**Six-axis handling robot, 45 kg**

**Who and why**
- Integrators and machine shops load lathes, presses and moulding machines with parts too heavy to lift all day. They order a standard arm and add their own gripper.

**Performance**
- Payload 45 kg, with its centre up to 200 mm in front of the tool face and 100 mm off its axis.
- Reach 1,706 mm, from the base's vertical axis to the wrist centre.
- Speed: base 140°/s, shoulder and elbow 105°/s, all three wrist axes 200°/s at once.
- Travel: base 280°, shoulder ±100° from upright, elbow 250°, wrist roll ±240°, wrist tilt ±110°, tool rotation ±320°.
- Repeatability ±0.2 mm.
- Every axis holds the full load when power fails.
- 20,000 hours of running before overhaul.

**Size and surroundings**
- The straight wrist passes a 200 mm square opening, 700 mm deep.
- Base with its sockets, leads unplugged, within 700 x 650 mm.
- Mass up to 650 kg, without the cabinet.
- IP54: dust and coolant mist.
- No loose cable or hose loops that catch on machines.

**Must fit**
- Floor: four M20 bolts on 380 x 480 mm, centred on the base axis.
- Tool: ISO 9409-1-100, with 125 mm outer and 63 mm inner registers, ten M8 threads and two 8 mm dowel holes on a 100 mm circle.
- Our existing control cabinet: 200 V three-phase, 14.5 kW of motors in all.
- For the gripper, near the elbow: two 6 mm air lines at 5 bar, eight inputs, eight outputs and 24 V.

**Making**
- 800 a year.
- We have sheet metal, welding, machining, gear cutting, grinding, moulding and paint shops. Outside suppliers cover forging, all common casting methods, extrusion, rubber, heat treatment, drives and electrical goods.

**Design reasoning**

**What the load does to each joint**

The load's centre lies hypot(175 + 200, 100) = 388 mm from the wrist centre if I put the tool face 175 mm ahead of it. The wrist then carries 441 N x 0.388 m = 171 N m. At full stretch the shoulder carries 441 x 2.09 = 922 N m from the load and, by estimate, 1,330 N m from the arm itself: about 2,250 N m. The elbow sees 441 x 1.37 = 604 N m, and about 850 N m with forearm and wrist.

**Link lengths**

J2 stands directly above J1, 520 mm from the floor. The lower arm is 720 mm long. The forearm's axis lies 105 mm above J3, with the wrist centre 980 mm along it. Reach is 720 + hypot(105, 980) = 1,706 mm.

**Where the elbow motor goes**

A link rod would let the J3 motor stay on the turret and make the arm lighter. But its parallelogram reaches a dead point before 180°, and the brief wants 250°. So J3 has its motor and reducer at the elbow.

**One arm plate or two**

A two-sided lower arm would support J3 from both sides. Its second plate would have to sweep past the J2 motor, which stands out 354 mm from the middle plane. One side is enough: J1's peak of 4,900 N m tilts the J2 reducer's bearings, which are rated for 12,700 N m. The arm is a ductile iron box about 220 mm wide and 105 mm deep, with a covered window at each end for screws and cables.

**Shoulder: a larger reducer or a balancer**

J1's reducer is rated for 1,960 N m, too little for the shoulder's 2,250. A spring balancer would close the gap, but adds a linkage behind the shoulder. The next reducer size gives 2,550 N m and needs no linkage.

**Torque and speed, axis by axis**

Motor torque is the continuous value at low speed, at an efficiency of 0.8. Speed is at 3,000 rpm, where the motors' power allows less torque without a break. The wrist's needs are for the load alone; fork and tool flange add about 10 N m by estimate.

| Axis | Needs, N m | Motor gives, N m | Reducer bears, N m | Speed |
|---|---|---|---|---|
| J1 | acceleration only | 22 x 112 x 0.8 = 1,971 | 1,960 | 160°/s |
| J2 | 2,250 | 22 x 149 x 0.8 = 2,622 | 2,550 | 120°/s |
| J3 | 850 | 12 x 148 x 0.8 = 1,421 | 980 | 122°/s |
| J4 | 171 | 4 x 80 x 0.8 = 256 | 265 | 224°/s |
| J5 | 171 | 256 | 245 | 225°/s |
| J6 | 441 x 0.1 = 44 | 256 | 200 | 225°/s |

The motors add up to 2 x 4.5 + 2.5 + 3 x 1 = 14.5 kW. Each has a brake. At J2 it holds 35 x 149 = 5,200 N m, at J3 16 x 148 = 2,370 N m, and at the wrist 6 x 80 = 480 N m.

**A wrist that passes a 200 mm opening**

A 1 kW motor is 200 mm long, so one lying across the wrist would fill the opening by itself. The three wrist motors therefore stand at the elbow. J4 turns the whole forearm. J5 is driven by a 34.9 mm tube inside it, and J6 by a 15.9 mm shaft inside that tube. Bevel gears turn the corner, and a pair of spur gears carries J6 past the tilt axis. The wrist measures 173 mm along the tilt axis, over covers and screw heads, and 178 mm across it.

The price is coupling: turning J4 also turns the J5 and J6 trains, and the controller must correct it. With all three axes at 200°/s, the J6 motor turns at 200 x (80 + 1 + 1) = 16,400°/s, within its 18,000.

A third bearing near the J6 shaft's rear lifts its whirling speed over 4,200 rpm, by estimate.

**Carrying the forearm**

The J4 reducer has no main bearings. Two tapered roller bearings, 48 mm apart in effect, carry the forearm. At J3's peak about 1,900 N m arrives there, so each takes 1,900 / 0.048 = 40 kN against a static rating of 160 kN. The forearm is a cast A356 tube, 76 mm at the tip and 106 mm at the root. With a 7 mm wall near the root its section modulus is about 49 cm³, and the same moment gives 39 MPa. The slimmer tip, with less moment, sees about as much. Sand-cast A356-T6 stands about 60 MPa in fatigue; the notches at the flanges are still to be worked out.

**Castings, gears and sheet**

At 800 a year, sand casting gives hollow, ribbed links without costly dies. The base is grey iron with 14 mm walls. Turret, lower arm and, for its thin-walled neck, the wrist housing are ductile iron. Elbow casing, elbow cover, gear case, forearm and fork are A356, because mass out there loads J2 and J3. Outer faces have 1.5° of draft as a rule, and seats stand proud for milling.

Spur gears are finish-hobbed in tempered 42CrMo4. Only the teeth's skin is then induction-hardened, which distorts them little enough to leave the flanks unground. Each spur mesh keeps 0.1 mm of backlash. At J2 that is 0.1 / 128 / 35 x 1,881 = 0.04 mm at the tool face.

Flat covers and panels are laser-cut DC01: 3.04 mm for covers, 4.76 mm where connectors screw into the sheet. Reducers, motors, bearings, bevel gears, seals, connectors and the rubber stops of J1 to J3 are bought. J5's stop pads are die-cut from rubber sheet.

**Cables through the joints**

An outside cable loop would catch on machines. J1, J2 and J3 therefore have hollow reducers with a steel tube through each, and the bundle of up to twelve lines, 29 mm thick, passes inside. Its free length at each joint twists. J1 is the hardest case: 160° over 0.56 m is 286° a metre, in cable made for 360. The turret motors' four cables run beside the bundle there with about 0.5 m free, so they twist 320° a metre. No cable goes beyond the elbow, so J4 and J6 need no end stops for the harness's sake. The gripper's socket and air outlets sit on a panel under the elbow's nose.

**Locating and stopping**

Spigots centre the reducers and links, and diamond pins set their angle without fighting the spigot. Screws carry the torque by friction. Rubber stops end J1, J2, J3 and J5 one to five degrees beyond the controller's limits. J3's buffer takes 2,450 / 0.176 = 13.9 kN.

**Assembly and service**

The turret gets its two reducers first, goes onto the base, and takes its motors and the lower arm. Wrist, shafts, forearm and J4 unit are built on a bench, where a spacer sets the J6 bevel gear's backlash. The gear case slides over the gears, then the J6 motor couples up with its jaws in sight. This whole unit bolts to the elbow casing, which already hangs on the lower arm, and the J4 and J5 motors follow. Harness, grease, covers and zeroing at the marks follow. Grease rooms have inlets and outlets outside, and four M16 threads in the base take eyebolts for lifting.

**Check against the brief**

- Payload: met; every joint's rating exceeds its static need.
- Reach: met, 1,706 mm.
- Speed: met at the controller's limits of 160, 120 and 120°/s (140, 105 and 105 asked), and with the wrist axes at 200°/s together.
- Travel: met at 320°, ±130°, 278°, ±270°, ±125° and ±360° (280°, ±100°, 250°, ±240°, ±110° and ±320° asked). Beyond about 120° of lean the elbow would strike a level floor, or the arm its own base when it points over the sockets, so the shoulder's last degrees serve only a robot on a pedestal, and not over the sockets.
- Repeatability: to be tested.
- Holding without power: met by the brakes.
- 20,000 hours: to be tested. The estimate for the smallest shaft bearings is 23,000 hours. Reducers and gears need a life sum before release, for a duty cycle to be asked of the buyer.
- Opening: met, 173 x 178 mm in 200, and 175 + 768 = 943 mm from tool face to gear case for the 700 mm depth.
- Base: met, about 631 x 571 mm in 700 x 650.
- Mass: met, 565 kg specified against 650, by adding up the links. The first one must still be weighed.
- IP54: to be tested. The base and the elbow's vented cover are not sealed rooms, so motors and connectors rely on their own IP65 seals. So do the battery box, whose lid has a gasket and four screws, and its potted terminal block in the base: plain ones would let mist into the encoders' back-up supply.
- Cable loops: met; the short open run on the turret is clamped.
- Floor, tool and gripper interfaces: met. Cabinet: met for 200 V and 14.5 kW; whether its controller can correct the wrist's coupling and limit J1 by pose must be asked.
- 800 a year: the chosen processes suit it, but hours per robot must be set against the shops' capacity.

Weak spots that stay open:

- With the arm stretched, J1's peak torque would tilt the J3 bearings with about their whole rating of 2,450 N m, by estimate. The controller therefore holds J1 to 3,900 N m in that pose, which tilts them with 2,450 x 3,900 / 4,900 = 1,950 N m.
- Ten M6 screws hold the tool flange with 10 x 13.2 kN x 0.2 x 0.025 m = 660 N m when degreased. With greasy faces, at 0.1, they hold only 330 N m. J6's 500 N m peak must come down below that.
- Running J6 at its full 200 N m without a break would wear out its shaft bearings in a few thousand hours. Its continuous limit must be lowered to what they bear for 20,000, a torque not yet worked out.

design.py (build123d, millimetres) builds the pieces and their assembly, and ends with product, the parts list, where each made piece names the folder of its shop programs. Its other words: bodies: what moves as one, the first standing still; joins: how the copies of a body hold; joints: a tree, each at 0 in the pose drawn; couples: gears, screws, belts and cables; cables: drawn only; order: each copy with the way it comes from, and how far; show: about six seconds of the product at work; stands: false if it is held, hung or bolted down; mounted: what a wall, door or bench holds; yearly: how many are made in a year; spec: the ratings, loads, sizes and flows of such a product; drives: what moves each axis; tools: tool points with their payload. Part 1 of 5:

FILE: design.py
"""Six-axis handling robot: 45 kg payload, 1706 mm reach, one-sided lower arm, in-line wrist driven from the elbow."""
import functools
import math
from typing import NamedTuple

from build123d import *


class Reducer(NamedTuple):
    """A bought cycloidal reducer. Heights count from the face that its case is bolted to."""
    label: str
    name: str
    ratio: float
    pilot: tuple        # diameter, depth
    flange: tuple       # diameter, height
    body: tuple         # diameter, height
    carrier: tuple      # diameter, from, to
    rim: tuple          # diameter, from, to
    case_bolts: tuple   # circle, thread, count, length
    out_bolts: tuple    # circle, thread, count, length
    shaft: tuple        # diameter, bore, shoulder, end of the input
    key: tuple          # width, length
    grams: tuple        # case, output, input
    dowels: tuple       # diameter, angle on the case's bolt circle, and circle, count and angle on the output
    mark: float = None  # the angle of the case's zero groove
    outlet: tuple = ()  # the angle and height of its grease outlet


class Motor(NamedTuple):
    """A bought AC servo motor with brake and absolute encoder. Lengths count from its flange face."""
    label: str
    name: str
    flange: tuple       # square, thickness
    pilot: tuple        # diameter, height
    bolts: tuple        # circle, thread, length
    body: tuple         # across flats, end of the stator, end of the brake
    cap: tuple          # diameter, end
    shaft: tuple        # diameter, shoulder, end, end thread
    key: tuple          # width, length
    plug: tuple         # diameter, the way its cable leaves
    grams: tuple        # stator, rotor, brake, encoder


class Gear(NamedTuple):
    module: float
    teeth: int
    width: float
    bore: float
    key: float
    hub: tuple = ()     # a pinion's hub diameter and whole length; a wheel's lightening holes: circle, diameter, count


class Socket(NamedTuple):
    """A bought heavy-duty connector: a bulkhead housing with gasket, locking levers, insert and sealed back shell."""
    size: tuple         # width, length, height
    cutout: tuple
    screws: tuple       # thread, and half their spacing across and along
    pins: list          # diameter, places
    keys: list          # places for coding pins and bushes


class Holes(NamedTuple):
    """Like holes in one face. The plane's normal points out of the metal."""
    plane: Plane
    spots: list
    d: float
    depth: float
    kind: str = "drill"     # drill, point (it ends in the drill's cone), flat (flat bottom), ream, tap (blind) or nut (tapped through)
    through: float = 0      # how far a port's tap drill goes on
    fine: float = 0         # the pitch of a fine thread

    @property
    def pitch(self):
        return self.fine or PITCH[self.d]

    @property
    def core(self):
        return self.d - self.fine if self.fine else TAP_DRILL[self.d]


class Collar(NamedTuple):
    """A bought ring that a tangent screw draws shut across its slit."""
    d: float
    width: float
    screw: tuple        # thread, length
    seat: tuple         # where the screw's head bears: from the axis, from the slit


class Bore(NamedTuple):
    """A stepped bore: (diameter, from, to) below the plane, each step with a lead-in."""
    plane: Plane
    steps: list


def polar(radius, angle):
    return radius * math.cos(math.radians(angle)), radius * math.sin(math.radians(angle))


def ring(circle, count, start=0.0):
    return [polar(circle / 2, start + 360 * k / count) for k in range(count)]


def corners(x, y, about=(0, 0)):
    return [(about[0] + i * x, about[1] + j * y) for i, j in ((1, 1), (-1, 1), (-1, -1), (1, -1))]


def facing(way, origin):
    """A plane whose normal is the named axis."""
    normal = [{"+": 1, "-": -1}[way[0]] * (axis == way[1]) for axis in "XYZ"]
    return Plane(origin, x_dir=(0, 1, 0) if way[1] == "X" else (1, 0, 0), z_dir=normal)


def distance(pinion, wheel):
    return pinion.module * (pinion.teeth + wheel.teeth) / 2


# Links
SHOULDER_HEIGHT = 520
ARM_LENGTH = 720
ELBOW_OFFSET = 105
FOREARM_LENGTH = 980
FLANGE_DISTANCE = 175
ARM_SIDE = -178                 # the lower arm's inner face, from the middle plane

SWING, LEAN, DROOP, ROLL, TILT = 46, 26.6, 3, 53, 57

# Shop practice
DRAFT = 1.5
LEAD_IN = 0.5
SLIP = 0.04                     # a pilot is this much smaller than its bore
TIGHT = 0.03                    # a pressed shaft is this much larger than its bore
SNUG = 0.01                     # a bearing's ring is this much tighter than its seat (k5, K7); twice that on the inputs of J1, J2, J3 and J5, on the diamond pins and in the neck sleeve, half on the J6 shaft
END_PLAY = 0.5                  # a shaft's second bearing finds its own place: its outer ring is a push or sliding fit, and stands this far from the shoulder
PLAY = 0.05
SPIGOT, RELIEF, SPOT_FACE = 5, 1, 2      # a flange's recess is deeper than its spigot by the relief
BACKLASH, MITRE_BACKLASH = 0.05, 0.1    # taken off each wheel's teeth
PANEL, SHEET, STRAP, GASKET, GASKET_GAP = 4.76, 3.04, 1.52, 1.0, 0.85
CORD, CORD_GROOVE = 2, (0.6, 3.5, 1.55)     # O-ring; its groove from and to (beyond the pilot) and depth
PITCH = {3: 0.5, 4: 0.7, 5: 0.8, 6: 1.0, 8: 1.25, 10: 1.5, 12: 1.75, 16: 2.0, 20: 2.5}
TAP_DRILL = {3: 2.5, 4: 3.3, 5: 4.2, 6: 5.0, 8: 6.8, 10: 8.5, 12: 10.2, 16: 14.0}
CLEARANCE = {3: 3.4, 4: 4.5, 5: 5.5, 6: 6.6, 8: 9, 10: 11, 12: 13.5, 16: 17.5, 20: 24}
BUTTON_HEAD = {5: (9.5, 2.75, 3), 6: (10.5, 3.3, 4)}               # ISO 7380: head, height, key
CAP_HEAD = {3: (5.5, 2.5), 4: (7, 3), 5: (8.5, 4), 6: (10, 5), 8: (13, 6), 10: (16, 8), 12: (18, 10), 16: (24, 14), 20: (30, 17)}    # ISO 4762: head, key
KEY_SEAT = {4: (4, 2.5), 6: (6, 3.5), 10: (8, 5)}                   # DIN 6885: height, depth in the shaft
LARGE_WASHER = {4: (15, 2), 8: (24, 4), 10: (30, 4), 12: (37, 5)}   # shaft end washers: diameter, thickness
CAPTIVE_WASHER = {6: (12, 1.6), 10: (18, 1.6)}                      # on the screws whose heads would sink into aluminium
DOWELS = {8: ("Diamond pin", 20), 6: ("Small diamond pin", 12)}     # what clocks a piece on its spigot, by diameter: piece, length
DIAMOND = (1, 0.06)                                                 # such a pin's head: the width of its two lands, its play in the hole
MARK, DIMPLE = (4, 6, "point"), (4, 2, "point")                     # zero marks, a hole for a gauge pin and one for the eye: diameter, depth
END_SCREW = {4: 12, 8: 16, 10: 20, 12: 25}                          # the length of a shaft end washer's screw
CIRCLIPS = {50: (48.5, 1.6, 1.5, 2.3), 21: (21.5, 1.1, 1, -1.75), 47: (48.5, 1.6, 1.5, -2.3)}     # groove diameter and width, ring thickness and breadth (inward in a bore)
SET_SCREW = (5, 6)                                                  # thread, length
GREASE_PLUG, PLUG_TAPER = (8, 1, 8, 2.5), 1 / 16                    # DIN 906: thread, pitch, length, and how far it stands proud when its taper is tight
BEARINGS = {"6818": (90, 115, 13), "6814": (70, 90, 10), "6808": (40, 52, 7), "6906": (30, 47, 9), "6201": (12, 32, 10), "6801": (12, 21, 5)}
BEARING_CLEARANCE = {"6906": "C4", "6801": "C4"}        # ISO 5753, for those that three press fits close; the rest are normal

# Reducers, motors and gears
MAIN_REDUCER = Reducer("Main reducer", "hollow cycloidal reducer 35:1, 1960 N m, 4900 N m at start and stop, tilting moment 8820 N m", 35, (280, 30), (340, 28), (280, 62), (236, -14, 73), (),
                       (312, 12, 16, 45), (168, 16, 8, 50), (90, 78, -36, -74), (10, 20), (22000, 31000, 1500), (8, 270, (168, 1, 22.5)), 90, (90, 36))
# Arm and load weigh on J2 with 2250 N m at full reach, and 2300 with the load's centre 300 out; there is no balancer, so J2 has the next size
SHOULDER_REDUCER = MAIN_REDUCER._replace(label="Shoulder reducer", name="hollow cycloidal reducer 35:1, 2550 N m, 6370 N m at start and stop, tilting moment 12700 N m",
                                         pilot=(320, 30), flange=(384, 28), body=(320, 62), carrier=(268, -14, 73), case_bolts=(354, 12, 20, 45), grams=(28000, 40000, 1500))
ELBOW_REDUCER = Reducer("Elbow reducer", "hollow cycloidal reducer 37:1, 980 N m, 2450 N m at start and stop, tilting moment 2450 N m", 37, (210, 22), (258, 20), (210, 32), (176, -8, 65), (218, 33, 58),
                        (236, 10, 16, 40), (125, 12, 8, 35), (70, 59, -37, -68), (6, 16), (7500, 13000, 700), (8, 146.25, (125, 1, 22.5)), 270, (101.25, 12))
ROLL_REDUCER = Reducer("Roll reducer", "hollow cycloidal reducer 31:1 without main bearings, 265 N m, 660 N m at start and stop", 31, (140, 22), (174, 14), (134, 17), (116, -18, 11), (104, 11, 14),
                       (159, 8, 12, 40), (67, 8, 10, 75), (50, 40, -25, -40), (6, 10), (1700, 1900, 250), (6, 90, (67, 1, 0)))
TILT_REDUCER = Reducer("Tilt reducer", "cycloidal reducer 40:1, 245 N m, 610 N m at start and stop, tilting moment 780 N m", 40, (122, 20), (150, 10), (), (100, -26, 9), (),
                       (137, 6, 12, 20), (80, 8, 6, 40), (30, 0, -22, -42), (4, 12), (1300, 1900, 200), (6, 0, (80, 1, 0)))
FLANGE_REDUCER = Reducer("Flange reducer", "cycloidal reducer 80:1, 200 N m, 500 N m at start and stop, tilting moment 600 N m", 80, (104, 26), (136, 14), (), (84, -24, 20), (),
                         (120, 6, 8, 20), (50, 6, 10, 16), (12, 0, -33, -49), (), (1400, 1600, 60), (6, 180, (72, 2, 0)), 0)
MAIN_MOTOR = Motor("Main motor", "AC servo motor 200 V 4.5 kW 22 N m 3000 rpm, IP65, with shaft seal, 35 N m 90 V brake and absolute encoder", (174, 18), (114.3, 5), (200, 12, 35), (168, 225, 295), (104, 340), (32, 25, 71, 12), (10, 36), (34, -1), (18500, 6000, 4200, 500))
ELBOW_MOTOR = Motor("Elbow motor", "AC servo motor 200 V 2.5 kW 12 N m 3000 rpm, IP65, with shaft seal, 16 N m 90 V brake and absolute encoder", (130, 14), (110, 5), (145, 8, 30), (122, 145, 195), (90, 230), (22, 12, 48, 10), (6, 28), (26, -1), (8000, 2400, 2000, 400))
WRIST_MOTOR = Motor("Wrist motor", "AC servo motor 200 V 1 kW 4 N m 3000 rpm, IP65, with shaft seal, 6 N m 90 V brake and absolute encoder", (80, 8), (70, 3), (90, 5, 16), (76, 120, 165), (64, 200), (19, 6, 35, 8), (6, 22), (20, 1), (2500, 700, 700, 250))
CENTRE_GEAR = Gear(2, 128, 22, 90, 10, (176, 25, 12))
ELBOW_GEAR = Gear(2, 96, 18, 70, 6, (128, 25, 8))
ROLL_GEAR = Gear(1.5, 88, 11, 50, 6)
TILT_GEAR = Gear(1.5, 82, 12, 27, 0)                    # smaller than the roll gear, so that the roll pinion passes it
TILT_HUB, HUB_SLIT = (32, 16), (1.5, 15)                # its hub: diameter, length; the slit across it: width, depth
GEAR_COLLAR = Collar(54, 15, (6, 20), (21.5, 7))        # at 16 N m on its screw the hub holds 70 N m on the tube, which carries 20 at most
CROSS_GEAR = Gear(1.5, 50, 8, 0, 0)
SWING_PINION = Gear(2, 40, 24, 32, 10, (50, 64))
SHOULDER_PINION = Gear(2, 30, 24, 32, 10, (50, 64))
ELBOW_PINION = Gear(2, 24, 20, 22, 6, (38, 50))
ROLL_PINION = Gear(1.5, 34, 13, 19, 6, (34, 57))
TILT_PINION = Gear(1.5, 40, 14, 19, 6, (34, 40))
LARGE_MITRE = Gear(2, 26, 8.5, 30, 4, (42, 50))         # hub diameter, and its back from the apex
SMALL_MITRE = Gear(2, 16, 6.5, 12, 0, (22, 30))
SHAFT_MITRE = SMALL_MITRE._replace(key=4)               # keyed in place of pinned, so that a spacer behind it can set its backlash
MITRE_PIN, MITRE_SHAFT_END = (4, 20, 24), 14            # diameter, length, from the apex; a shaft's end from the apex
MITRE_SCREW_AT = 39                                     # a large mitre gear's set screw, from the apex
COLLAR = (2.5, 2)                                       # what bears on an inner ring: wall, height
ENCODER_PLUG, CONNECTOR_DEPTH, COUNTERSINK = 16, 24, 9
MAIN_TUBE, ELBOW_TUBE = (75, 66.7, 168), (55, 47.6, 152)   # cable tubes: outside, bore, length
TUBE_FLANGE, TUBE_SEAT = (5.5, 2.8), 24                 # the flange lies between the reducer's output and the link: height, thickness
TUBE_GAP = 0.25                                         # the flange is this much thinner than its recess, so that the link bears on the output alone
TUBE_LAND = 2                                           # a tube's press land is this much thicker than its seal track, which passes the seat untouched
BUSHING = (3, 4, 14, 0.08)                              # the plastic bell mouth in each end of a tube: wall, lip, length in the tube, interference
MAIN_SEAL, ELBOW_SEAL, TRUNNION_SEAL = (75, 95, 10), (55, 72, 8), (40, 52, 5)
TUBE_SEALS, SHAFT_SEALS = ((32, 42, 7), (28, 40, 7)), ((15, 22, 4), (11, 22, 7))      # on the J5 tube and the J6 shaft, in the wrist and in the gear case: they keep the forearm dry
MAIN_STACK, ELBOW_STACK = (60, 75, 89), (57, 69, 81)    # bearing, seal and back face below the reducer's seat
CLAMP = (46, 46, 20, 20)                                # cable clamp: width and height inside, foot, breadth
CLAMP_SPAN, CLAMP_BEND = 74, 2
BUNDLE, INSERT_SQUEEZE = 28.5, 0.5                      # the rubber's bore for the harness, which packs into 29; how far a clamp presses its insert
GUIDE, SLACK = (36, 2), 62                              # the guide in which the harness slides and turns: bore, lip; how far the harness bows aside in the lower arm
CLIP = (20, 2, 14, 23)                                  # the clip for a turret motor's two cables: bore, wall, breadth, loop from the screw

# Base; its front is -x
BASE_HEIGHT, BASE_WALL, BASE_DECK, BASE_SOLE, FOOT_HEIGHT = 150, 14, 16, 3, 28
BASE_SIDE = [(-226, 182, 14), (-146, 200, 18), (-140, 255, 18), (122, 255, 18), (140, 198, 18), (238, 198, 18), (250, 255, 18), (368, 255, 18)]
FLOOR_BOLTS = corners(190, 240)
FOOT_RADIUS, SOLE_PAD = 35, 60
DATUM_FACE = facing("+Y", (0, 272, FOOT_HEIGHT / 2))    # milled on two feet, to set the robot against
BASE_STEP = (135, 188, 28)                              # the recess in the front of the deck: height, radius round the turret, half angle
EYEBOLTS, EYEBOLT_PAD = [(x, y) for x in (-110, 282) for y in (-220, 220)], (44, 5)     # the robot is lifted by four M16 eyebolts, 500 kg each at 45 degrees; a pad's width and height
DECK_RIB, DECK_RIB_HEIGHT = [(-96, 199), (140, 242), (-96, 242)], 4      # a low wedge along each side of the deck, from the front eyebolt's pad
SIDE_SCREW = (98, 36)                                   # low on the base's left side: along, height
BASE_BOSS, BASE_WELL, BASE_HUB = (356, 157), 292, (324, 98)
WELL_GUTTER, WELL_DRAIN = 2, (8, 139, 202.5)            # the well's gutter, below the J1 seat; its drain, in front and away from the cables: diameter, radius, angle
STOP_TRACK, STOP_LUG_TOP, STOP_LUG_HALF = (236, 286), 190, 14
REAR_FACE, BATTERY_FACE, AIR_FACE = facing("+X", (370, 0, 75)), facing("-Y", (-6, -257, 75)), facing("+Y", (0, 257, 75))
REAR_PANEL, BATTERY_PANEL, AIR_PANEL = (470, 126), (108, 102), (150, 102)
PANEL_EDGE = 16
FRONT_WINDOW = (facing("-X", (-227, 0, 102)), 48, 28)
SIGNAL_PORT, POWER_PORTS, USER_PORTS = -198, [68, 133, 198], [32, -6]       # along the rear panel, and along the air panel
POWER_SOCKET = Socket((43, 92, 30), (35, 60), (4, 16, 41.5), [(5, [(x, -19) for x in (-10, 0, 10)]), (4, [(x, -3) for x in (-10, 0, 10)]), (2.5, corners(6, 4, (0, 13))), (4, [(0, 26)])], corners(13.5, 28.5))       # size 10 B
SIGNAL_SOCKET = POWER_SOCKET._replace(pins=[(1.6, [(5 * i - 12.5, 7 * k) for i in range(6) for k in range(-3, 4)])])
USER_SOCKET = Socket((29.5, 81, 26), (24, 57), (3, 8.75, 35), [(1.6, [(5 * i, 9 * k) for i in (-1, 0, 1) for k in range(-2, 3)])], [(0, 24), (0, -24)])       # size 10 A
CODING = (3, 5, 5, 9)                                   # a coding pin or bush: thread and its length, diameter, height
REAR_CODES, USER_CODES = [(0, 2), (0, 1), (1, 2), (2, 3)], [(0,), (1,)]     # the places that have a pin, the rest a bush: each lead fits one socket only
DISTRIBUTOR, DISTRIBUTOR_AT, DISTRIBUTOR_EARS = (30, 56, 16), -120, (34, 4)   # the back-up supply's block, inside the rear panel; its screws from the middle, ear thickness
ENCODER_PINS = {"swing": (-8, -21), "shoulder": (8, -21), "elbow": (-8, -7), "roll": (8, -7), "tilt": (-8, 7), "flange": (8, 7)}      # where each encoder's cable leaves the signal connector
BATTERY_PIN = (0, 21)
BATTERY_CASE, BATTERY_LID = (66, 66, 36, 22), (78, 80)  # width, height, depth inside and outside the wall
CELL, CELLS = (26.2, 50), corners(14, 14)               # LR14
AIR_FITTING = (12, 17, 20, 14)                          # thread, across flats, length outside and inside
AIR_PORTS = [(-42, -16), (-42, 16)]
BASE_CLAMP = Plane((200, 0, 73), x_dir=(0, 1, 0), z_dir=(0, 0, -1))
EARTH_SEAT, EARTH_LUG = facing("-Z", (122, 57, BASE_HUB[1])), (12, 1, 22, 5)      # ring, thickness, length, barrel

# Turret
SWING_SEAT = facing("-Z", (0, 0, 201))
SHOULDER_SEAT = facing("-Y", (0, -110, SHOULDER_HEIGHT))
SWING_MOTOR_ANGLE, SHOULDER_MOTOR_ANGLE, MAIN_MOTOR_FACE = 18, 109, 124
DISC_RADIUS, DISC_BOTTOM, DISC_TOP, DISC_FLAT = 230, 222, 240, -108
DOME_RADIUS = 153
WALL_FRONT, WALL_BACK, WALL_HALF = -97, -39, 198
CHEEK_FROM, TURRET_BOSSES, TURRET_BOSS = 97, [(-162, 325), (162, 325)], (38, -115)
MOTOR_HUMP, MOTOR_EAR, MOTOR_SHELF, PEDESTAL = 146, 32, (200, 184, 22), 128
BOSS_FEED = (50, (-13, 65))                             # a square web, through which the hump and its riser feed the J2 bearing's boss: width, middle from J2
PINION_POCKET = (106, 32)                               # diameter, floor from the reducer's seat
MAIN_PILOT_DEPTH = PINION_POCKET[1] + 2                 # the bores for the J1 and J2 reducers run out into these pockets and leave no fin
LEDGE_FRONT = -175
LEDGE = [(118, 225), (120, 243), (64, 299)]
LEDGE_RIB, LEDGE_RIBS = [(-150, 295), (-90, 295), (-90, 334)], (34, 44)      # its outline in y and z; from and to, each side of the middle
TRUSS = [[(-54, 288), (54, 288), (22, 238), (-22, 238)], [(64, 280), (37, 238), (106, 238)], [(-64, 280), (-37, 238), (-106, 238)]]
BUMPER, BUMPER_AT = (46, 30), (86, 277)
GUSSET = [(-45, 236), (128, 236), (128, 252), (-45, 440)]
CLAMP_POST, POST_WALL = (-23, 40, 132, 446), 14         # face, from, to, top
TURRET_CLAMP = facing("+X", (CLAMP_POST[0], 86, 430))
SWING_CLIP = facing("+Y", (22, WALL_BACK, 372))
CLIP_BOSS = (20, 19)                                    # in the J2 gear room, keeps this clip's thread blind: diameter, depth from the wall's back
SHOULDER_CLIP = Plane((CLAMP_POST[0] - POST_WALL, 50, 385), x_dir=(0, -1, 0), z_dir=(-1, 0, 0))
BRACKET, BRACKET_FROM, BRACKET_NOSE = (108, 104, 26), -290, 50
BRACKET_SEAT, BRACKET_PAD = facing("-Z", (0, 0, DISC_BOTTOM - 2)), 40
BRACKET_BOLTS, BRACKET_SCREW = [(-204, -36), (-204, 36)], (16, 45)
STOP_BLOCK, STOP_AT = (46, 44, 28), -261
STOP_SPIGOT, STOP_SCREW = (30, 20), (12, 25)            # the block's steel core stands in a pocket of the bracket, which takes the blow: diameter, depth

# Lower arm: x along it, y to the front, z out from its inner face. Levels are (z, hub radius, half width).
ARM_EDGE = [(3, 194, 104), (5.5, 198, 108), (10, 200, 110)]
ARM_RIM = [(10, 200, 110), (26, 198.5, 108.5), (42, 193, 106.7), (54, 182, 105.3), (61, 165, 104.5), (64, 146, 104)]
ARM_CROWN = [(64, 146, 104), (72, 136, 103), (86, 124, 101.3), (100, 111, 99.3), (105.5, 106, 97), (108, 101, 93)]
ARM_ROOM = [(14, 188, 98), (40, 182, 96), (50, 164, 95), (55, 135, 94), (74, 121, 92), (97, 100, 87)]
HUB_SHIFT = (0.17, 0.1)                                 # the hub is drawn toward the beam, by this share of its growth
ARM_FLANKS = ((360, 450), (222, 300))                   # where the front and the rear flank meet the beam, and run out
ARM_FACE, ARM_WINDOW, ARM_HUBS = 114, (60, 214), ((300, 30), (196, 25))
LOWER_PAD, UPPER_PAD = (103, 258), (96, 246)            # half width, length from the axis
LOWER_COVER, UPPER_COVER = (90, 246), (94, 244)
COVER_HALF, COVER_ROWS, COVER_ARC, COVER_PORT = 76, (24, 126, 228), (157.5, 202.5, 247.5), (29, 52)
UPPER_COVER_THREADS = [(24, 52)]
ARM_LUG = (222, 64, 40, 50)                             # J2 stop lugs: along, across, diameter, height
ARM_CLAMPS = [Plane((x, 0, 37), x_dir=(0, 1, 0), z_dir=(0, 0, 1)) for x in (180, 540)]
ARM_EARTH = Plane((203, -42, ARM_CLAMPS[0].origin.Z))
ARM_INSIDE = facing("-Z", (0, 0, ARM_EDGE[0][0]))
ELBOW_LUG, ELBOW_STOP = (40, 24), 38                    # J3 stop lugs: diameter, height; they keep the buffer this many degrees off the arm's middle line
LUG_WALL = 10                                           # these lugs are cored from inside, and no thicker than the arm's wall

# Elbow: the origin is on J3, x to the rear
ELBOW_SEAT = facing("-Y", (0, -118, 0))
ELBOW_MOTOR_ANGLE, ELBOW_MOTOR_FACE = -22, 98
CASING_LEFT, CASING_FRONT, CASING_ROOF, CASING_FLOOR = -110, -125, 215, -149
CASING_WALL, BULKHEAD, BULKHEAD_BOSS = 8, 26, (26, 34)
RIM_ANGLE, RIM, RIM_WIDTH, RIM_ROUND, ROOF_ROUND = 30, (420, 368, 18), 22, 6, 42
RIM_FACE = Plane((57, 77, (CASING_ROOF + CASING_FLOOR) / 2), x_dir=(*polar(1, 180 - RIM_ANGLE), 0), z_dir=(*polar(1, 90 - RIM_ANGLE), 0))
UNDERSIDE = Plane(RIM_FACE.from_local_coords((0, 2 - RIM[1] / 2)), x_dir=RIM_FACE.x_dir, z_dir=Vector(0, 0, -1) - RIM_FACE.z_dir * math.tan(math.radians(1)))
SERVICE_BOX, SERVICE_SCREW = (-177, -62, 122, -6), (-145, -45)      # front, left, right, top; the screw in its left side
TOOL_FACE, TOOL_PANEL = facing("-X", (SERVICE_BOX[0], 30, -75)), (156, 108)
TOOL_SOCKET, TOOL_PORTS = (-34, -4), [(26, -18), (26, 18)]
SOCKET, SOCKET_SCREWS = (42, 30, 18), corners(16, 16)   # flange, shell, height
COVER_WALL, COVER_FLANGE, COVER_SIDE, COVER_BULGE = 5, 8, 232, 290
VENT_CENTRE, VENTS = (30, -50), ring(44, 4) + ring(98, 8) + ring(132, 8)
HARNESS_SEAT, HARNESS_PLATE, HARNESS_BOSS = facing("+Y", (0, -22, 0)), (64, 110), 20
GROMMET = (47, 54, 2.5)                                 # hole, rim, thickness of a lip
GEAR_CASE_FACE = facing("+X", (CASING_FRONT, 0, ELBOW_OFFSET))
ROLL_SEAT = facing("-X", (-212, 0, ELBOW_OFFSET))
WRIST_MOTOR_ANGLE, NOSE = 26.6, 176
GEAR_CASE_ROWS = [(0, -107, 157, 106, 45), (22, -104.5, 153, 104, 50), (44, -100, 139, 100, 63), (60, -93, 112, 92, 78), (71, -83, 86, 83, 81)]    # depth, left, right, half height, corner
GEAR_CASE_BOLTS, GEAR_CASE_GRIP = corners(45, 95) + [(141, 45), (141, -45), (-92, 50)], 23
GEAR_CASE_SCREW, PLUG_ROOM = (10, 45), (-26, 68)        # what the J6 motor's plugs need to pass the bulkhead: from y, height
BUFFER, BUFFER_FACE = (45, 24), facing("-Y", (-173, -150, 33))
BUFFER_SPIGOT, BUFFER_SCREW = (24, 24, 10), (10, 50)    # its steel core stands in the lug, which takes the 14 kN of J3's peak torque: diameter, depth, height
MOTOR_SPACER = (54, 15, 50, 100)                        # round the J6 coupling: length, spigot, bore, diameter over its corners
SPACER_GROOVE, SPACER_CORD = (-8, 3), 64.5              # in its spigot: from, width; what the O-ring goes round

# J4 bearing housing and spindle: z from the forearm's root face to the rear. Two tapered roller bearings, back to back and 48 apart in effect, carry
# forearm, wrist and load: 1900 N m at J3's peak torque puts 40 kN on each, a quarter of its static rating. The reducer behind them gives torque only.
ROOT_RIM, ROOT_CIRCLE = (140, 13), 124
ROLL_HOUSING = (144, 14, 74, 12)                        # diameter, from, to, thickness of its flange
ROLL_SEAL, TAPER = (110, 130, 8), (90, 125, 23, 18)     # bearing 32918: bore, outside, width, width of the cup
TAPERS_AT, TAPER_RIB, SHIM = (23, 50), 117, (100, 1)    # where they begin; the bore between their cups; the shim that sets their preload
ROLL_OUTLET = (300, 27)                                 # the gear case's grease leaves underneath, past the reducer and both bearings, just behind the seal: angle, height
SPINDLE_JOURNAL = TAPER[0] + TIGHT                      # the cones turn with it, so they are pressed on (m6)
SPINDLE_WELL, SPINDLE_THROAT = (82, 15), 36             # for the heads of the screws into the reducer: diameter, depth; the bore behind the seal
SPINDLE_CORDS = (46, 78)                                # what the O-rings inside and outside these screws go round

# Forearm: z from the wrist's face to the J4 spindle's
WRIST_RING = (110, 161, 187)                            # diameter, from and to, measured from the wrist centre
FOREARM_TIP, FOREARM_ROOT, FOREARM_WALL, FOREARM_FLANGE = 76, 106, 7, 10
WRIST_CIRCLE, WRIST_PILOT, ROOT_PILOT = 94, 70, 90
WRIST_BOLTS, WRIST_DOWEL = ring(WRIST_CIRCLE, 12, 15), ring(WRIST_CIRCLE, 1)
TILT_SHAFT, FLANGE_SHAFT = (34.925, 19.05), 15.875
SPACER, SHAFT_COLLAR = (SHAFT_SEALS[0][0], 11), 14.5    # behind the J6 shaft's mitre gear, chosen on the bench to set the backlash; its seal runs on it
ROOT_BEARING_AT = 738                                   # the J5 tube's rear bearing, which floats in the spindle
STEADY_AT = 750                                         # the J6 shaft's rear bearing, which lifts its whirling speed over 4200 rpm
COUPLING, COUPLING_BORE = Collar(40, 17, (5, 16), (14.5, 6)), 10    # each hub of the J6 jaw coupling; the bore of the one on the shaft
SPIDER, SPIDER_NUB = (18, 22, 12, 2), (4, 1.75, 31)     # bore, ring, thickness, gap to each hub; the nubs that keep it off them: diameter, height, circle

# Wrist: the origin is its centre, z along J5 toward the gear cover; the fork's tool points to -x
WRIST_BARREL = [(0, -50), (62, -50), (62, -42), (52, -30), (41, -20), (40, 40), (38, 42), (0, 42)]
NECK, NECK_FLARE = (34, 39), (124, 51)
NECK_CORE, NECK_BORES = 53, [(56, 43), (57, 75)]        # bored for the mitre gear's way in and both ends of the sleeve: diameter, from
NECK_RELIEF = (59, 44)                                  # cored wider where that gear runs: diameter, up to
TRUNNION_NOTCH = (30, 10.8, 4)                          # the trunnion bearing's shoulder is milled away where that core undercuts it: diameter, from J5, depth
STOP_PAD, STOP_PAD_AT = (52, 30, 4), 132                # hard rubber, 90 Shore A
STOP_BOSS = (62, 32, 5, 4)                              # under each pad, so that the fork's barrel is stopped before its gear room meets the neck: length, width, height, shift toward the ring
NECK_SLEEVE = [(NECK_BORES[0][0] + SNUG, 45), (NECK_BORES[1][0] + TIGHT, 160), (69, 176)]      # nose, rear land and flange: diameter, from
SLEEVE_BORE, SLEEVE_END, SLEEVE_CORD = 40, 181.5, 63
TILT_CORD = 62                                          # what the O-ring under the J5 output goes round
TILT_SEAT, FLANGE_SEAT = facing("-Z", (0, 0, -72)), facing("-X", (-138, 0, 0))
CHEEK_RADIUS, CHEEK_INNER, CHEEK_OUTER, CHEEK_TIP = 88, -52, -90, (-120, 44)
CHEEK_RELIEF = (-52, 48, 24)                            # between the round cheek and the tool's barrel: up to x, from y, depth
BARREL_FROM = -100
GEAR_BOX, GEAR_BOX_Z, GEAR_ROOM = (-121, 46, 46, 14), (44, 54, 69), 82      # from, to, half width, corner; underside, floor, top
GEAR_COVER_SCREWS = [(x, y) for x in (35, -37.5, -110) for y in (-36, 36)]
CROSS_PORTS, CROSS_PORT_Z = (-22, -53), 60              # grease inlet and outlet of the cross gears, on opposite sides of their mesh
CARTRIDGE = (42, 30, 63, 4, 26)                         # diameter, lower end, flange diameter and height, throat
CARTRIDGE_SCREWS, CARTRIDGE_SCREW, CARTRIDGE_GROOVE, CROSS_GEAR_AT = ring(51, 4, 45), (4, 12), (47, 3), 59
CARTRIDGE_CORD = 36.5                                   # what the O-ring in its groove goes round
TOOL_FLANGE = (125, 22, 63, 6, 100)                     # ISO 9409-1-100: register, thickness, recess and its depth, bolt circle

# Places that follow from the sizes
DOME_TOP = SWING_SEAT.origin.Z + MAIN_STACK[2] - 13
CROSS_DISTANCE = distance(CROSS_GEAR, CROSS_GEAR)
BASE_SEAT = facing("+Z", (0, 0, SWING_SEAT.origin.Z - MAIN_REDUCER.carrier[2] + SPIGOT))
BASE_LEFT = Plane((0, -BASE_SIDE[2][1], BASE_SOLE), x_dir=(1, 0, 0), z_dir=Vector(0, -1, 0).rotate(Axis.X, -DRAFT))
SWING_PAD = facing("+Z", (*polar(distance(SWING_PINION, CENTRE_GEAR), SWING_MOTOR_ANGLE), SWING_SEAT.origin.Z + MAIN_MOTOR_FACE))
SHOULDER_PAD = facing("+Y", SHOULDER_SEAT.from_local_coords((*polar(distance(SHOULDER_PINION, CENTRE_GEAR), SHOULDER_MOTOR_ANGLE), -MAIN_MOTOR_FACE)))
ELBOW_PAD = facing("+Y", ELBOW_SEAT.from_local_coords((*polar(distance(ELBOW_PINION, ELBOW_GEAR), ELBOW_MOTOR_ANGLE), -ELBOW_MOTOR_FACE)))
ROLL_PAD, TILT_PAD = (facing("+X", GEAR_CASE_FACE.from_local_coords(polar(distance(ROLL_PINION, ROLL_GEAR), side * WRIST_MOTOR_ANGLE))) for side in (-1, 1))
WRIST_PADS = [ROLL_PAD, TILT_PAD, GEAR_CASE_FACE]
BUMPER_SEATS = [Plane((side * BUMPER_AT[0], LEDGE_FRONT + BUMPER[0] / 2 + 2, BUMPER_AT[1]), x_dir=(0, 1, 0), z_dir=(side, 0, 1)) for side in (-1, 1)]
ARM_SEATS = [facing("-Z", (x, 0, 0)) for x in (0, ARM_LENGTH)]
ARM_TOPS = [Plane((0, 0, ARM_FACE)), Plane((ARM_LENGTH, 0, ARM_FACE), x_dir=(-1, 0, 0), z_dir=(0, 0, 1))]
COVER_SCREWS = [(x, y) for x in COVER_ROWS for y in (-COVER_HALF, COVER_HALF)] + [polar(COVER_HALF, a) for a in COVER_ARC]
RIM_SCREWS = ([(x * (RIM[0] / 2 - ROOF_ROUND) / 2, y * (RIM[1] / 2 - 10)) for x in range(-2, 3) for y in (-1, 1)]
              + [(x * (RIM[0] / 2 - 10), y * (RIM[1] / 2 - ROOF_ROUND - 4) / 2) for x in (-1, 1) for y in range(-2, 3)])
TILT_COVER_SCREWS = [polar(CHEEK_RADIUS - 6.5, a) for a in range(-120, 121, 40)] + [(CHEEK_TIP[0] + 12, side * (CHEEK_TIP[1] - 8)) for side in (-1, 1)]
CLAMP_SCREWS = [(-CLAMP_SPAN / 2, 0), (CLAMP_SPAN / 2, 0)]
BUFFER_REACH = math.hypot(BUFFER_FACE.origin.X, BUFFER_FACE.origin.Z)
LUG_ANGLE = ELBOW_STOP - 2 * math.degrees(math.asin((BUFFER[0] + ELBOW_LUG[0]) / 4 / BUFFER_REACH))
ELBOW_LUGS = [tuple(Vector(ARM_LENGTH, 0) - polar(BUFFER_REACH, side * LUG_ANGLE))[:2] for side in (-1, 1)]
GEAR_CASE_HEADS = [(y, -z) for y, z in GEAR_CASE_BOLTS]      # as seen from the front
ROOT_BOLTS, ROOT_DOWEL = ring(ROOT_CIRCLE, 16, 11.25), ring(ROOT_CIRCLE, 1)
SEAT_DEPTH = ROLL_HOUSING[2] + ROLL_REDUCER.flange[1]   # from the root face to the gear case's nose
SPINDLE_END = SEAT_DEPTH - ROLL_REDUCER.carrier[2]
ROOT_FACE = FOREARM_LENGTH + ROLL_SEAT.origin.X - SEAT_DEPTH    # from the wrist centre
FOREARM_SPAN = ROOT_FACE - WRIST_RING[2]
MOTOR_FACE = FOREARM_LENGTH + CASING_FRONT
TILT_GEAR_AT = MOTOR_FACE - WRIST_MOTOR.shaft[1] - TILT_PINION.hub[1] + 1
TILT_SHAFT_ENDS = (SMALL_MITRE.hub[1] + 1, TILT_GEAR_AT + TILT_GEAR.width + TILT_HUB[1])
FLANGE_MOTOR_END = MOTOR_FACE + MOTOR_SPACER[0] - WRIST_MOTOR.shaft[2]
FLANGE_SHAFT_ENDS = (MITRE_SHAFT_END, FLANGE_MOTOR_END - SPIDER[2] - 2 * SPIDER[3])
COUPLING_AT = FLANGE_SHAFT_ENDS[1] - COUPLING.width
SLEEVE_SEAL_END = LARGE_MITRE.hub[1] + BEARINGS["6906"][2] + TUBE_SEALS[0][2] + 2
THRUST_PAIR = [SHAFT_MITRE.hub[1] + SPACER[1] + k * BEARINGS["6801"][2] for k in range(3)]      # where the two bearings that locate the J6 shaft begin, and end
TILT_SHAFT_KEY = (LARGE_MITRE.bore, (LARGE_MITRE.key, 12), LARGE_MITRE.hub[1] - 8)      # shaft, key, middle
FLANGE_SHAFT_KEY = (SHAFT_MITRE.bore, (SHAFT_MITRE.key, 12), SHAFT_MITRE.hub[1] - 8)
CARTRIDGE_TOP = GEAR_BOX_Z[1] + CARTRIDGE[3]
SLEEVE_CLIP, THRUST_CLIP = ((BEARINGS[size][1], z - CIRCLIPS[BEARINGS[size][1]][1]) for size, z in (("6906", LARGE_MITRE.hub[1]), ("6801", THRUST_PAIR[0])))
ROLL_CLIP = (ROLL_GEAR.bore, ROLL_REDUCER.shaft[2] - ROLL_GEAR.width - CIRCLIPS[ROLL_GEAR.bore][1])
TRUNNION_SEAT = TRUNNION_SEAL[2] + BEARINGS["6808"][2]
HARNESS_SCREWS = [(0, side * (HARNESS_PLATE[1] - HARNESS_BOSS) / 2) for side in (-1, 1)]
REAR_PANEL_THREADS = [spot for x in (SIGNAL_PORT, *POWER_PORTS) for spot in corners(*POWER_SOCKET.screws[1:], (x, 0))]
DISTRIBUTOR_THREADS = [(DISTRIBUTOR_AT, side * DISTRIBUTOR_EARS[0]) for side in (-1, 1)]
AIR_PANEL_THREADS = [spot for x in USER_PORTS for spot in corners(*USER_SOCKET.screws[1:], (x, 0))]
TILT_COVER_THREADS = [(0, 0)]
TOOL_PANEL_THREADS = [(TOOL_SOCKET[0] + u, TOOL_SOCKET[1] + v) for u, v in SOCKET_SCREWS]
WRIST_FACE, WRIST_TOP, WRIST_BOTTOM = facing("+X", (WRIST_RING[2], 0, 0)), Plane((0, 0, WRIST_BARREL[-1][1])), facing("-Z", (0, 0, WRIST_BARREL[0][1]))
STOP_PAD_SEATS = [facing(way, (STOP_PAD_AT, side * (NECK[0] + STOP_BOSS[2]), 0)) for way, side in (("-Y", -1), ("+Y", 1))]
CARTRIDGE_SEATS = [Plane((0, 0, GEAR_BOX_Z[1])), Plane((-CROSS_DISTANCE, 0, GEAR_BOX_Z[1])).rotated((0, 0, 180 / CROSS_GEAR.teeth))]


def bolt_circle(bolts, half_step=True):
    return ring(bolts[0], bolts[2], 180 / bolts[2] * half_step)


def case_threads(seat, reducer):
    _, thread, _, length = reducer.case_bolts
    return Holes(seat, bolt_circle(reducer.case_bolts, reducer is not ELBOW_REDUCER), thread, length - case_grip(reducer) + 1.5 * PITCH[thread], "tap")


def case_grip(reducer):
    """Under the case screws' heads: those of J6 are sunk, and those of J4 hold the bearing housing too."""
    return reducer.flange[1] + {FLANGE_REDUCER: -6.5, ROLL_REDUCER: ROLL_HOUSING[3]}.get(reducer, 0)


def case_dowel(seat, reducer):
    d, angle, _ = reducer.dowels
    return Holes(seat, [polar(reducer.case_bolts[0] / 2, angle)], d, DOWELS[d][1] / 2 + 1, "ream")


def output_dowels(face, reducer, mirror=False):
    """The holes that clock a link on a reducer's output. In a face that looks at the output's they are mirrored."""
    d, _, places = reducer.dowels
    return Holes(face, [(x, -y if mirror else y) for x, y in ring(*places)], d, DOWELS[d][1] / 2 + 1, "ream")


def motor_threads(pad, motor, through=0):
    circle, thread, length = motor.bolts
    return Holes(pad, ring(circle, 4, 45), thread, through or length - motor.flange[1] + 1.5 * PITCH[thread], "nut" if through else "tap")


def joint_bore(seat, reducer, depth, bearing, seal, stack):
    """Reducer pilot, centre gear bearing, lip seal and the cable tube's way out."""
    outside, shoulder = BEARINGS[bearing][1], stack[0] + BEARINGS[bearing][2] + END_PLAY
    return Bore(seat, [(reducer.pilot[0], 0, depth), (outside - SNUG, stack[0] + 1, shoulder), (outside - 8, shoulder, stack[1]),
                       (seal[1], stack[1], stack[1] + seal[2]), (seal[0] + 4, stack[1] + seal[2], stack[2] + 1)])


def pin_hole(z, across):
    return Holes(facing("+X", (across / 2 + 1, 0, z)), [(0, 0)], MITRE_PIN[0], across + 2, "ream")


def port(plane, through, air=0.0, spot=(0, 0)):
    """A way into a gear room, whose wall begins air under the plane. The thread ends 1.5 pitches past its taper plug, and only the tap drill goes through."""
    thread, pitch, length, proud = GREASE_PLUG
    return Holes(plane, [spot], thread, air + length - proud + 1.5 * pitch, "tap", through, pitch)


def radial(radius, angle, z):
    return Plane((*polar(radius, angle), z), x_dir=(0, 0, 1), z_dir=(*polar(1, angle), 0))

def case_outlet(reducer):
    """The way out for worn grease, on the far side of the reducer from the nipple."""
    angle, z = reducer.outlet
    d = (reducer.flange if z < reducer.flange[1] else reducer.body)[0]
    return port(radial(d / 2, angle, z), (d - reducer.carrier[0]) / 2 + 1)


def set_screw_hole(hub, bore, z):
    return Holes(radial(hub / 2, 90, z), [(0, 0)], SET_SCREW[0], (hub - bore) / 2 + 1, "nut")


def panel_screws(size, count=2):
    return [((k / (count - 1) - 0.5) * (size[0] - PANEL_EDGE), side * (size[1] - PANEL_EDGE) / 2) for k in range(count) for side in (-1, 1)]


BASE_CUTS = dict(
    seat=Bore(BASE_SEAT, [(MAIN_REDUCER.carrier[0], 0, SPIGOT)]),
    bolts=Holes(facing("-Z", (0, 0, BASE_HUB[1] + SPOT_FACE)), bolt_circle(MAIN_REDUCER.out_bolts, False), CLEARANCE[16], 30),
    bolt_seats=Holes(facing("-Z", (0, 0, BASE_HUB[1])), bolt_circle(MAIN_REDUCER.out_bolts, False), 30, SPOT_FACE, "flat"),
    floor=Holes(facing("-Z", (0, 0, 0)), FLOOR_BOLTS, CLEARANCE[20], FOOT_HEIGHT),
    floor_seats=Holes(Plane((0, 0, FOOT_HEIGHT)), FLOOR_BOLTS, 38, 4, "flat"),
    rear=Holes(REAR_FACE, panel_screws(REAR_PANEL, 4), 6, 10.5, "tap"),
    battery=Holes(BATTERY_FACE, panel_screws(BATTERY_PANEL), 6, 10.5, "tap"),
    air=Holes(AIR_FACE, panel_screws(AIR_PANEL), 6, 10.5, "tap"),
    eyebolt_seats=Holes(Plane((0, 0, BASE_HEIGHT + EYEBOLT_PAD[1])), EYEBOLTS, 38, SPOT_FACE, "flat"),
    eyebolts=Holes(Plane((0, 0, BASE_HEIGHT + EYEBOLT_PAD[1] - SPOT_FACE)), EYEBOLTS, 16, 30, "tap"),
    dowel=output_dowels(BASE_SEAT.offset(-SPIGOT), MAIN_REDUCER, mirror=True),
    mark=Holes(Plane((0, 0, BASE_BOSS[1])), [polar(MAIN_REDUCER.flange[0] / 2, -MAIN_REDUCER.mark)], *MARK),
    drain=Holes(BASE_SEAT.offset(-WELL_GUTTER), [polar(*WELL_DRAIN[1:])], WELL_DRAIN[0], BASE_SEAT.origin.Z - BASE_HUB[1]),
    earth=Holes(EARTH_SEAT, [(0, 0)], 6, 13, "tap"),
    side=Holes(BASE_LEFT, [SIDE_SCREW], 6, BASE_WALL, "nut"),
    clamp=Holes(BASE_CLAMP, CLAMP_SCREWS, 6, 12, "tap"))
TURRET_CUTS = dict(
    swing=joint_bore(SWING_SEAT, MAIN_REDUCER, MAIN_PILOT_DEPTH, "6818", MAIN_SEAL, MAIN_STACK),
    shoulder=joint_bore(SHOULDER_SEAT, SHOULDER_REDUCER, MAIN_PILOT_DEPTH, "6818", MAIN_SEAL, MAIN_STACK),
    swing_bolts=case_threads(SWING_SEAT, MAIN_REDUCER),
    shoulder_bolts=case_threads(SHOULDER_SEAT, SHOULDER_REDUCER),
    swing_dowel=case_dowel(SWING_SEAT, MAIN_REDUCER),
    shoulder_dowel=case_dowel(SHOULDER_SEAT, SHOULDER_REDUCER),
    swing_motor=Bore(SWING_PAD, [(MAIN_MOTOR.pilot[0], 0, 7)]),
    shoulder_motor=Bore(SHOULDER_PAD, [(MAIN_MOTOR.pilot[0], 0, 7)]),
    swing_motor_bolts=motor_threads(SWING_PAD, MAIN_MOTOR, MOTOR_SHELF[2]),
    shoulder_motor_bolts=motor_threads(SHOULDER_PAD, MAIN_MOTOR, MOTOR_SHELF[2]),
    bosses=Holes(facing("-Y", (0, TURRET_BOSS[1], 0)), TURRET_BOSSES, 10, 16, "tap"),
    bracket=Holes(BRACKET_SEAT, BRACKET_BOLTS, BRACKET_SCREW[0], DISC_TOP - BRACKET_SEAT.origin.Z, "nut"),
    hood=Holes(Plane((0, 0, DISC_TOP)), [polar(DISC_RADIUS - 14, a) for a in (62, 90, 118, 160, 200)], 6, 10, "tap"),
    left_bumper=Holes(BUMPER_SEATS[0], [(0, 0)], 8, 12, "tap"),
    right_bumper=Holes(BUMPER_SEATS[1], [(0, 0)], 8, 12, "tap"),
    blanks=Holes(facing("-Y", (0, WALL_FRONT, 0)), [(-62, 316), (62, 316)], 10, 14.5, "tap"),
    swing_grease=Holes(Plane((0, 0, DOME_TOP)), [(-85, 70)], 6, 16, "nut"),
    shoulder_grease=Holes(facing("+Y", (0, WALL_BACK, SHOULDER_HEIGHT)), [(-100, 60)], 6, 11, "nut"),
    swing_vent=port(radial(DOME_RADIUS + 2, 75, DISC_TOP + 10), 20, 0.5),
    shoulder_vent=port(facing("+Y", (0, WALL_BACK, SHOULDER_HEIGHT)), 11, spot=(55, -110)),
    swing_clip=Holes(SWING_CLIP, [(0, 0)], 6, 12, "tap"),
    shoulder_clip=Holes(SHOULDER_CLIP, [(0, 0)], 6, POST_WALL, "nut"),
    clamp=Holes(TURRET_CLAMP, CLAMP_SCREWS, 6, POST_WALL, "nut"))
ARM_CUTS = dict(
    shoulder=Bore(ARM_SEATS[0], [(SHOULDER_REDUCER.carrier[0], 0, SPIGOT)]),
    elbow=Bore(ARM_SEATS[1], [(ELBOW_REDUCER.carrier[0], 0, SPIGOT)]),
    shoulder_seats=Holes(ARM_TOPS[0], bolt_circle(SHOULDER_REDUCER.out_bolts, False), 27, ARM_FACE - ARM_HUBS[0][1] + SPOT_FACE, "flat"),
    elbow_seats=Holes(ARM_TOPS[1], bolt_circle(ELBOW_REDUCER.out_bolts, False), 20, ARM_FACE - ARM_HUBS[1][1] + SPOT_FACE, "flat"),
    shoulder_bolts=Holes(ARM_SEATS[0], bolt_circle(SHOULDER_REDUCER.out_bolts, False), CLEARANCE[16], ARM_HUBS[0][1]),
    elbow_bolts=Holes(ARM_SEATS[1], bolt_circle(ELBOW_REDUCER.out_bolts, False), CLEARANCE[12], ARM_HUBS[1][1]),
    shoulder_dowel=output_dowels(ARM_SEATS[0].offset(-SPIGOT), SHOULDER_REDUCER, mirror=True),
    elbow_dowel=output_dowels(ARM_SEATS[1].offset(-SPIGOT), ELBOW_REDUCER, mirror=True),
    marks=Holes(ARM_INSIDE, [(SHOULDER_REDUCER.flange[0] / 2, 0), (ARM_LENGTH - ELBOW_REDUCER.flange[0] / 2, 0)], *MARK),
    earth=Holes(ARM_EARTH, [(0, 0)], 6, 13, "tap"),
    lower_cover=Holes(ARM_TOPS[0], COVER_SCREWS, 6, 10.5, "tap"),
    upper_cover=Holes(ARM_TOPS[1], COVER_SCREWS, 6, 10.5, "tap"),
    lower_clamp=Holes(ARM_CLAMPS[0], CLAMP_SCREWS, 6, 12, "tap"),
    upper_clamp=Holes(ARM_CLAMPS[1], CLAMP_SCREWS, 6, 12, "tap"))
CASING_CUTS = dict(
    elbow=joint_bore(ELBOW_SEAT, ELBOW_REDUCER, ELBOW_REDUCER.pilot[1] + RELIEF, "6814", ELBOW_SEAL, ELBOW_STACK),
    elbow_bolts=case_threads(ELBOW_SEAT, ELBOW_REDUCER),
    elbow_dowel=case_dowel(ELBOW_SEAT, ELBOW_REDUCER),
    motor=Bore(ELBOW_PAD, [(ELBOW_MOTOR.pilot[0], 0, 7)]),
    motor_bolts=motor_threads(ELBOW_PAD, ELBOW_MOTOR),
    gear_case=Holes(facing("-X", GEAR_CASE_FACE.origin), GEAR_CASE_HEADS, GEAR_CASE_SCREW[0], 23, "tap"),
    dowels=Holes(facing("-X", GEAR_CASE_FACE.origin), [(-92, 0), (143, 0)], 8, 12, "ream"),
    cover=Holes(RIM_FACE, RIM_SCREWS, 6, 13, "tap"),
    grease=Holes(UNDERSIDE, [(-28, -163)], 6, 8, "tap", through=47),
    service=Holes(facing("-Y", (0, SERVICE_BOX[1], 0)), [SERVICE_SCREW], 6, CASING_WALL, "nut"),
    harness=Holes(HARNESS_SEAT, HARNESS_SCREWS, 6, 10.5, "tap"),
    panel=Holes(TOOL_FACE, panel_screws(TOOL_PANEL), 6, 8.5, "tap"))
GEAR_CASE_CUTS = dict(
    nose=Bore(ROLL_SEAT, [(ROLL_REDUCER.pilot[0], 0, ROLL_GEAR.width / 2 - ROLL_REDUCER.shaft[2] + 0.5)]),
    nose_dowel=case_dowel(ROLL_SEAT, ROLL_REDUCER),
    nose_bolts=case_threads(ROLL_SEAT, ROLL_REDUCER)._replace(depth=17),
    **{f"{axis}_motor": Bore(pad, [(WRIST_MOTOR.pilot[0], 0, 17)]) for axis, pad in zip(("roll", "tilt", "flange"), WRIST_PADS)},
    **{f"{axis}_motor_bolts": motor_threads(pad, WRIST_MOTOR) for axis, pad in zip(("roll", "tilt", "flange"), WRIST_PADS)},
    bolts=Holes(GEAR_CASE_FACE, GEAR_CASE_BOLTS, CLEARANCE[GEAR_CASE_SCREW[0]], GEAR_CASE_GRIP),
    bolt_seats=Holes(facing("-X", GEAR_CASE_FACE.origin).offset(GEAR_CASE_GRIP + SPOT_FACE + 0.5), GEAR_CASE_HEADS, 19, SPOT_FACE + 0.5, "flat"),
    dowels=Holes(GEAR_CASE_FACE, CASING_CUTS["dowels"].spots, 8, 12, "ream"),
    grease=Holes(ROLL_SEAT.offset(-6), [(104, 0)], 6, 9, "nut"),
    buffer_seat=Bore(BUFFER_FACE, [(BUFFER_SPIGOT[0], 0, BUFFER_SPIGOT[1])]),
    buffer=Holes(BUFFER_FACE, [(0, 0)], BUFFER_SCREW[0], BUFFER_SCREW[1] - BUFFER_SPIGOT[2] + 3, "tap"))
WRIST_CUTS = dict(
    neck=Bore(WRIST_FACE, [(WRIST_PILOT, 0, WRIST_RING[2] - NECK_SLEEVE[2][1]), (NECK_BORES[1][0], WRIST_RING[2] - NECK_SLEEVE[2][1], WRIST_RING[2] - NECK_BORES[1][1])]),
    throat=Holes(WRIST_FACE, [(0, 0)], NECK_BORES[0][0], WRIST_RING[2] - NECK_BORES[0][1], "flat"),
    ring=Holes(WRIST_FACE, WRIST_BOLTS, 6, 12, "tap"),
    ring_dowel=Holes(WRIST_FACE, WRIST_DOWEL, 6, DOWELS[6][1] / 2 + 1, "ream"),
    trunnion=Bore(WRIST_TOP, [(BEARINGS["6808"][1] - SNUG, 0, TRUNNION_SEAT)]),
    notch=Holes(WRIST_TOP.offset(-TRUNNION_SEAT), [(TRUNNION_NOTCH[1], 0)], TRUNNION_NOTCH[0], TRUNNION_NOTCH[2], "flat"),
    seat=Bore(WRIST_BOTTOM, [(TILT_REDUCER.carrier[0], 0, 4)]),
    bolts=Holes(WRIST_BOTTOM.offset(-4), bolt_circle(TILT_REDUCER.out_bolts), 8, 15, "tap"),
    dowel=output_dowels(WRIST_BOTTOM.offset(-4), TILT_REDUCER),
    mark=Holes(Plane((0, 0, NECK[1])), [(GEAR_BOX[1] + 8, 0)], *DIMPLE),
    inlet=port(radial(WRIST_BARREL[4][0], 90, -10), 12),
    outlet=port(radial(WRIST_BARREL[4][0], 170, 14), 12, 0.5))
FORK_CUTS = dict(
    tilt=Bore(facing("-Z", (0, 0, CHEEK_OUTER)), [(TILT_REDUCER.flange[0] + 2, 0, TILT_SEAT.origin.Z - CHEEK_OUTER), (TILT_REDUCER.pilot[0], TILT_SEAT.origin.Z - CHEEK_OUTER, CHEEK_INNER - CHEEK_OUTER)]),
    tilt_bolts=case_threads(TILT_SEAT, TILT_REDUCER),
    tilt_dowel=case_dowel(TILT_SEAT, TILT_REDUCER),
    tilt_cover=Holes(facing("-Z", (0, 0, CHEEK_OUTER)), TILT_COVER_SCREWS, 5, 10.5, "tap"),
    flange=Bore(FLANGE_SEAT, [(FLANGE_REDUCER.pilot[0], 0, FLANGE_REDUCER.pilot[1] + 1)]),
    flange_bolts=case_threads(FLANGE_SEAT, FLANGE_REDUCER),
    flange_dowel=case_dowel(FLANGE_SEAT, FLANGE_REDUCER),
    mark=Holes(facing("+X", (GEAR_BOX[1] + 0.8, 0, GEAR_BOX_Z[0] + 5)), [(0, 0)], *DIMPLE),
    **{f"{which}_room": Bore(seat.offset(GEAR_BOX_Z[2] - GEAR_BOX_Z[1]), [(GEAR_ROOM, 0, GEAR_BOX_Z[2] - GEAR_BOX_Z[1])]) for which, seat in zip(("first", "second"), CARTRIDGE_SEATS)},
    first=Bore(CARTRIDGE_SEATS[0], [(CARTRIDGE[0], 0, GEAR_BOX_Z[1] - GEAR_BOX_Z[0])]),
    second=Bore(CARTRIDGE_SEATS[1], [(CARTRIDGE[0], 0, GEAR_BOX_Z[1] - CARTRIDGE[1] + 1)]),
    first_screws=Holes(CARTRIDGE_SEATS[0], CARTRIDGE_SCREWS, CARTRIDGE_SCREW[0], GEAR_BOX_Z[1] - GEAR_BOX_Z[0], "nut"),
    second_screws=Holes(CARTRIDGE_SEATS[1], CARTRIDGE_SCREWS, CARTRIDGE_SCREW[0], CARTRIDGE_SCREW[1] - CARTRIDGE[3] + 1.2, "tap"),
    **{name: port(facing(way, (x, side * (GEAR_BOX[2] + 0.5), CROSS_PORT_Z)), 16) for name, way, side, x in zip(("cross_inlet", "cross_outlet"), ("+Y", "-Y"), (1, -1), CROSS_PORTS)},
    **{name: port(facing(way, (BARREL_FROM - 9, side * FLANGE_REDUCER.flange[0] / 2, 0)), 38) for name, way, side in (("inlet", "+Y", 1), ("outlet", "-Y", -1))},
    cover=Holes(Plane((0, 0, GEAR_BOX_Z[2])), GEAR_COVER_SCREWS, 6, 10.5, "tap"))
FOREARM_CUTS = dict(
    tip=Holes(facing("-Z", (0, 0, 0)), WRIST_BOLTS, CLEARANCE[6], FOREARM_FLANGE),
    root=Holes(Plane((0, 0, FOREARM_SPAN)), ROOT_BOLTS, CLEARANCE[6], FOREARM_FLANGE),
    tip_dowel=Holes(facing("-Z", (0, 0, 0)), WRIST_DOWEL, 6, FOREARM_FLANGE, "ream"),
    root_dowel=Holes(Plane((0, 0, FOREARM_SPAN)), ROOT_DOWEL, 6, FOREARM_FLANGE, "ream"))
HOUSING_BACK, SPINDLE_FRONT, SPINDLE_BACK = Plane.XY.offset(ROLL_HOUSING[2]), facing("-Z", (0, 0, 0)), Plane.XY.offset(SPINDLE_END)
HOUSING_CUTS = dict(
    bolts=Holes(HOUSING_BACK, bolt_circle(ROLL_REDUCER.case_bolts), CLEARANCE[ROLL_REDUCER.case_bolts[1]], ROLL_HOUSING[3]),
    dowel=case_dowel(HOUSING_BACK.rotated((0, 0, 180)), ROLL_REDUCER),
    outlet=port(radial(ROLL_HOUSING[0] / 2, *ROLL_OUTLET), (ROLL_HOUSING[0] - TAPER[1]) / 2 + 1),
    mark=Holes(radial(ROLL_HOUSING[0] / 2, 90, ROLL_HOUSING[1] + 5), [(0, 0)], *DIMPLE))
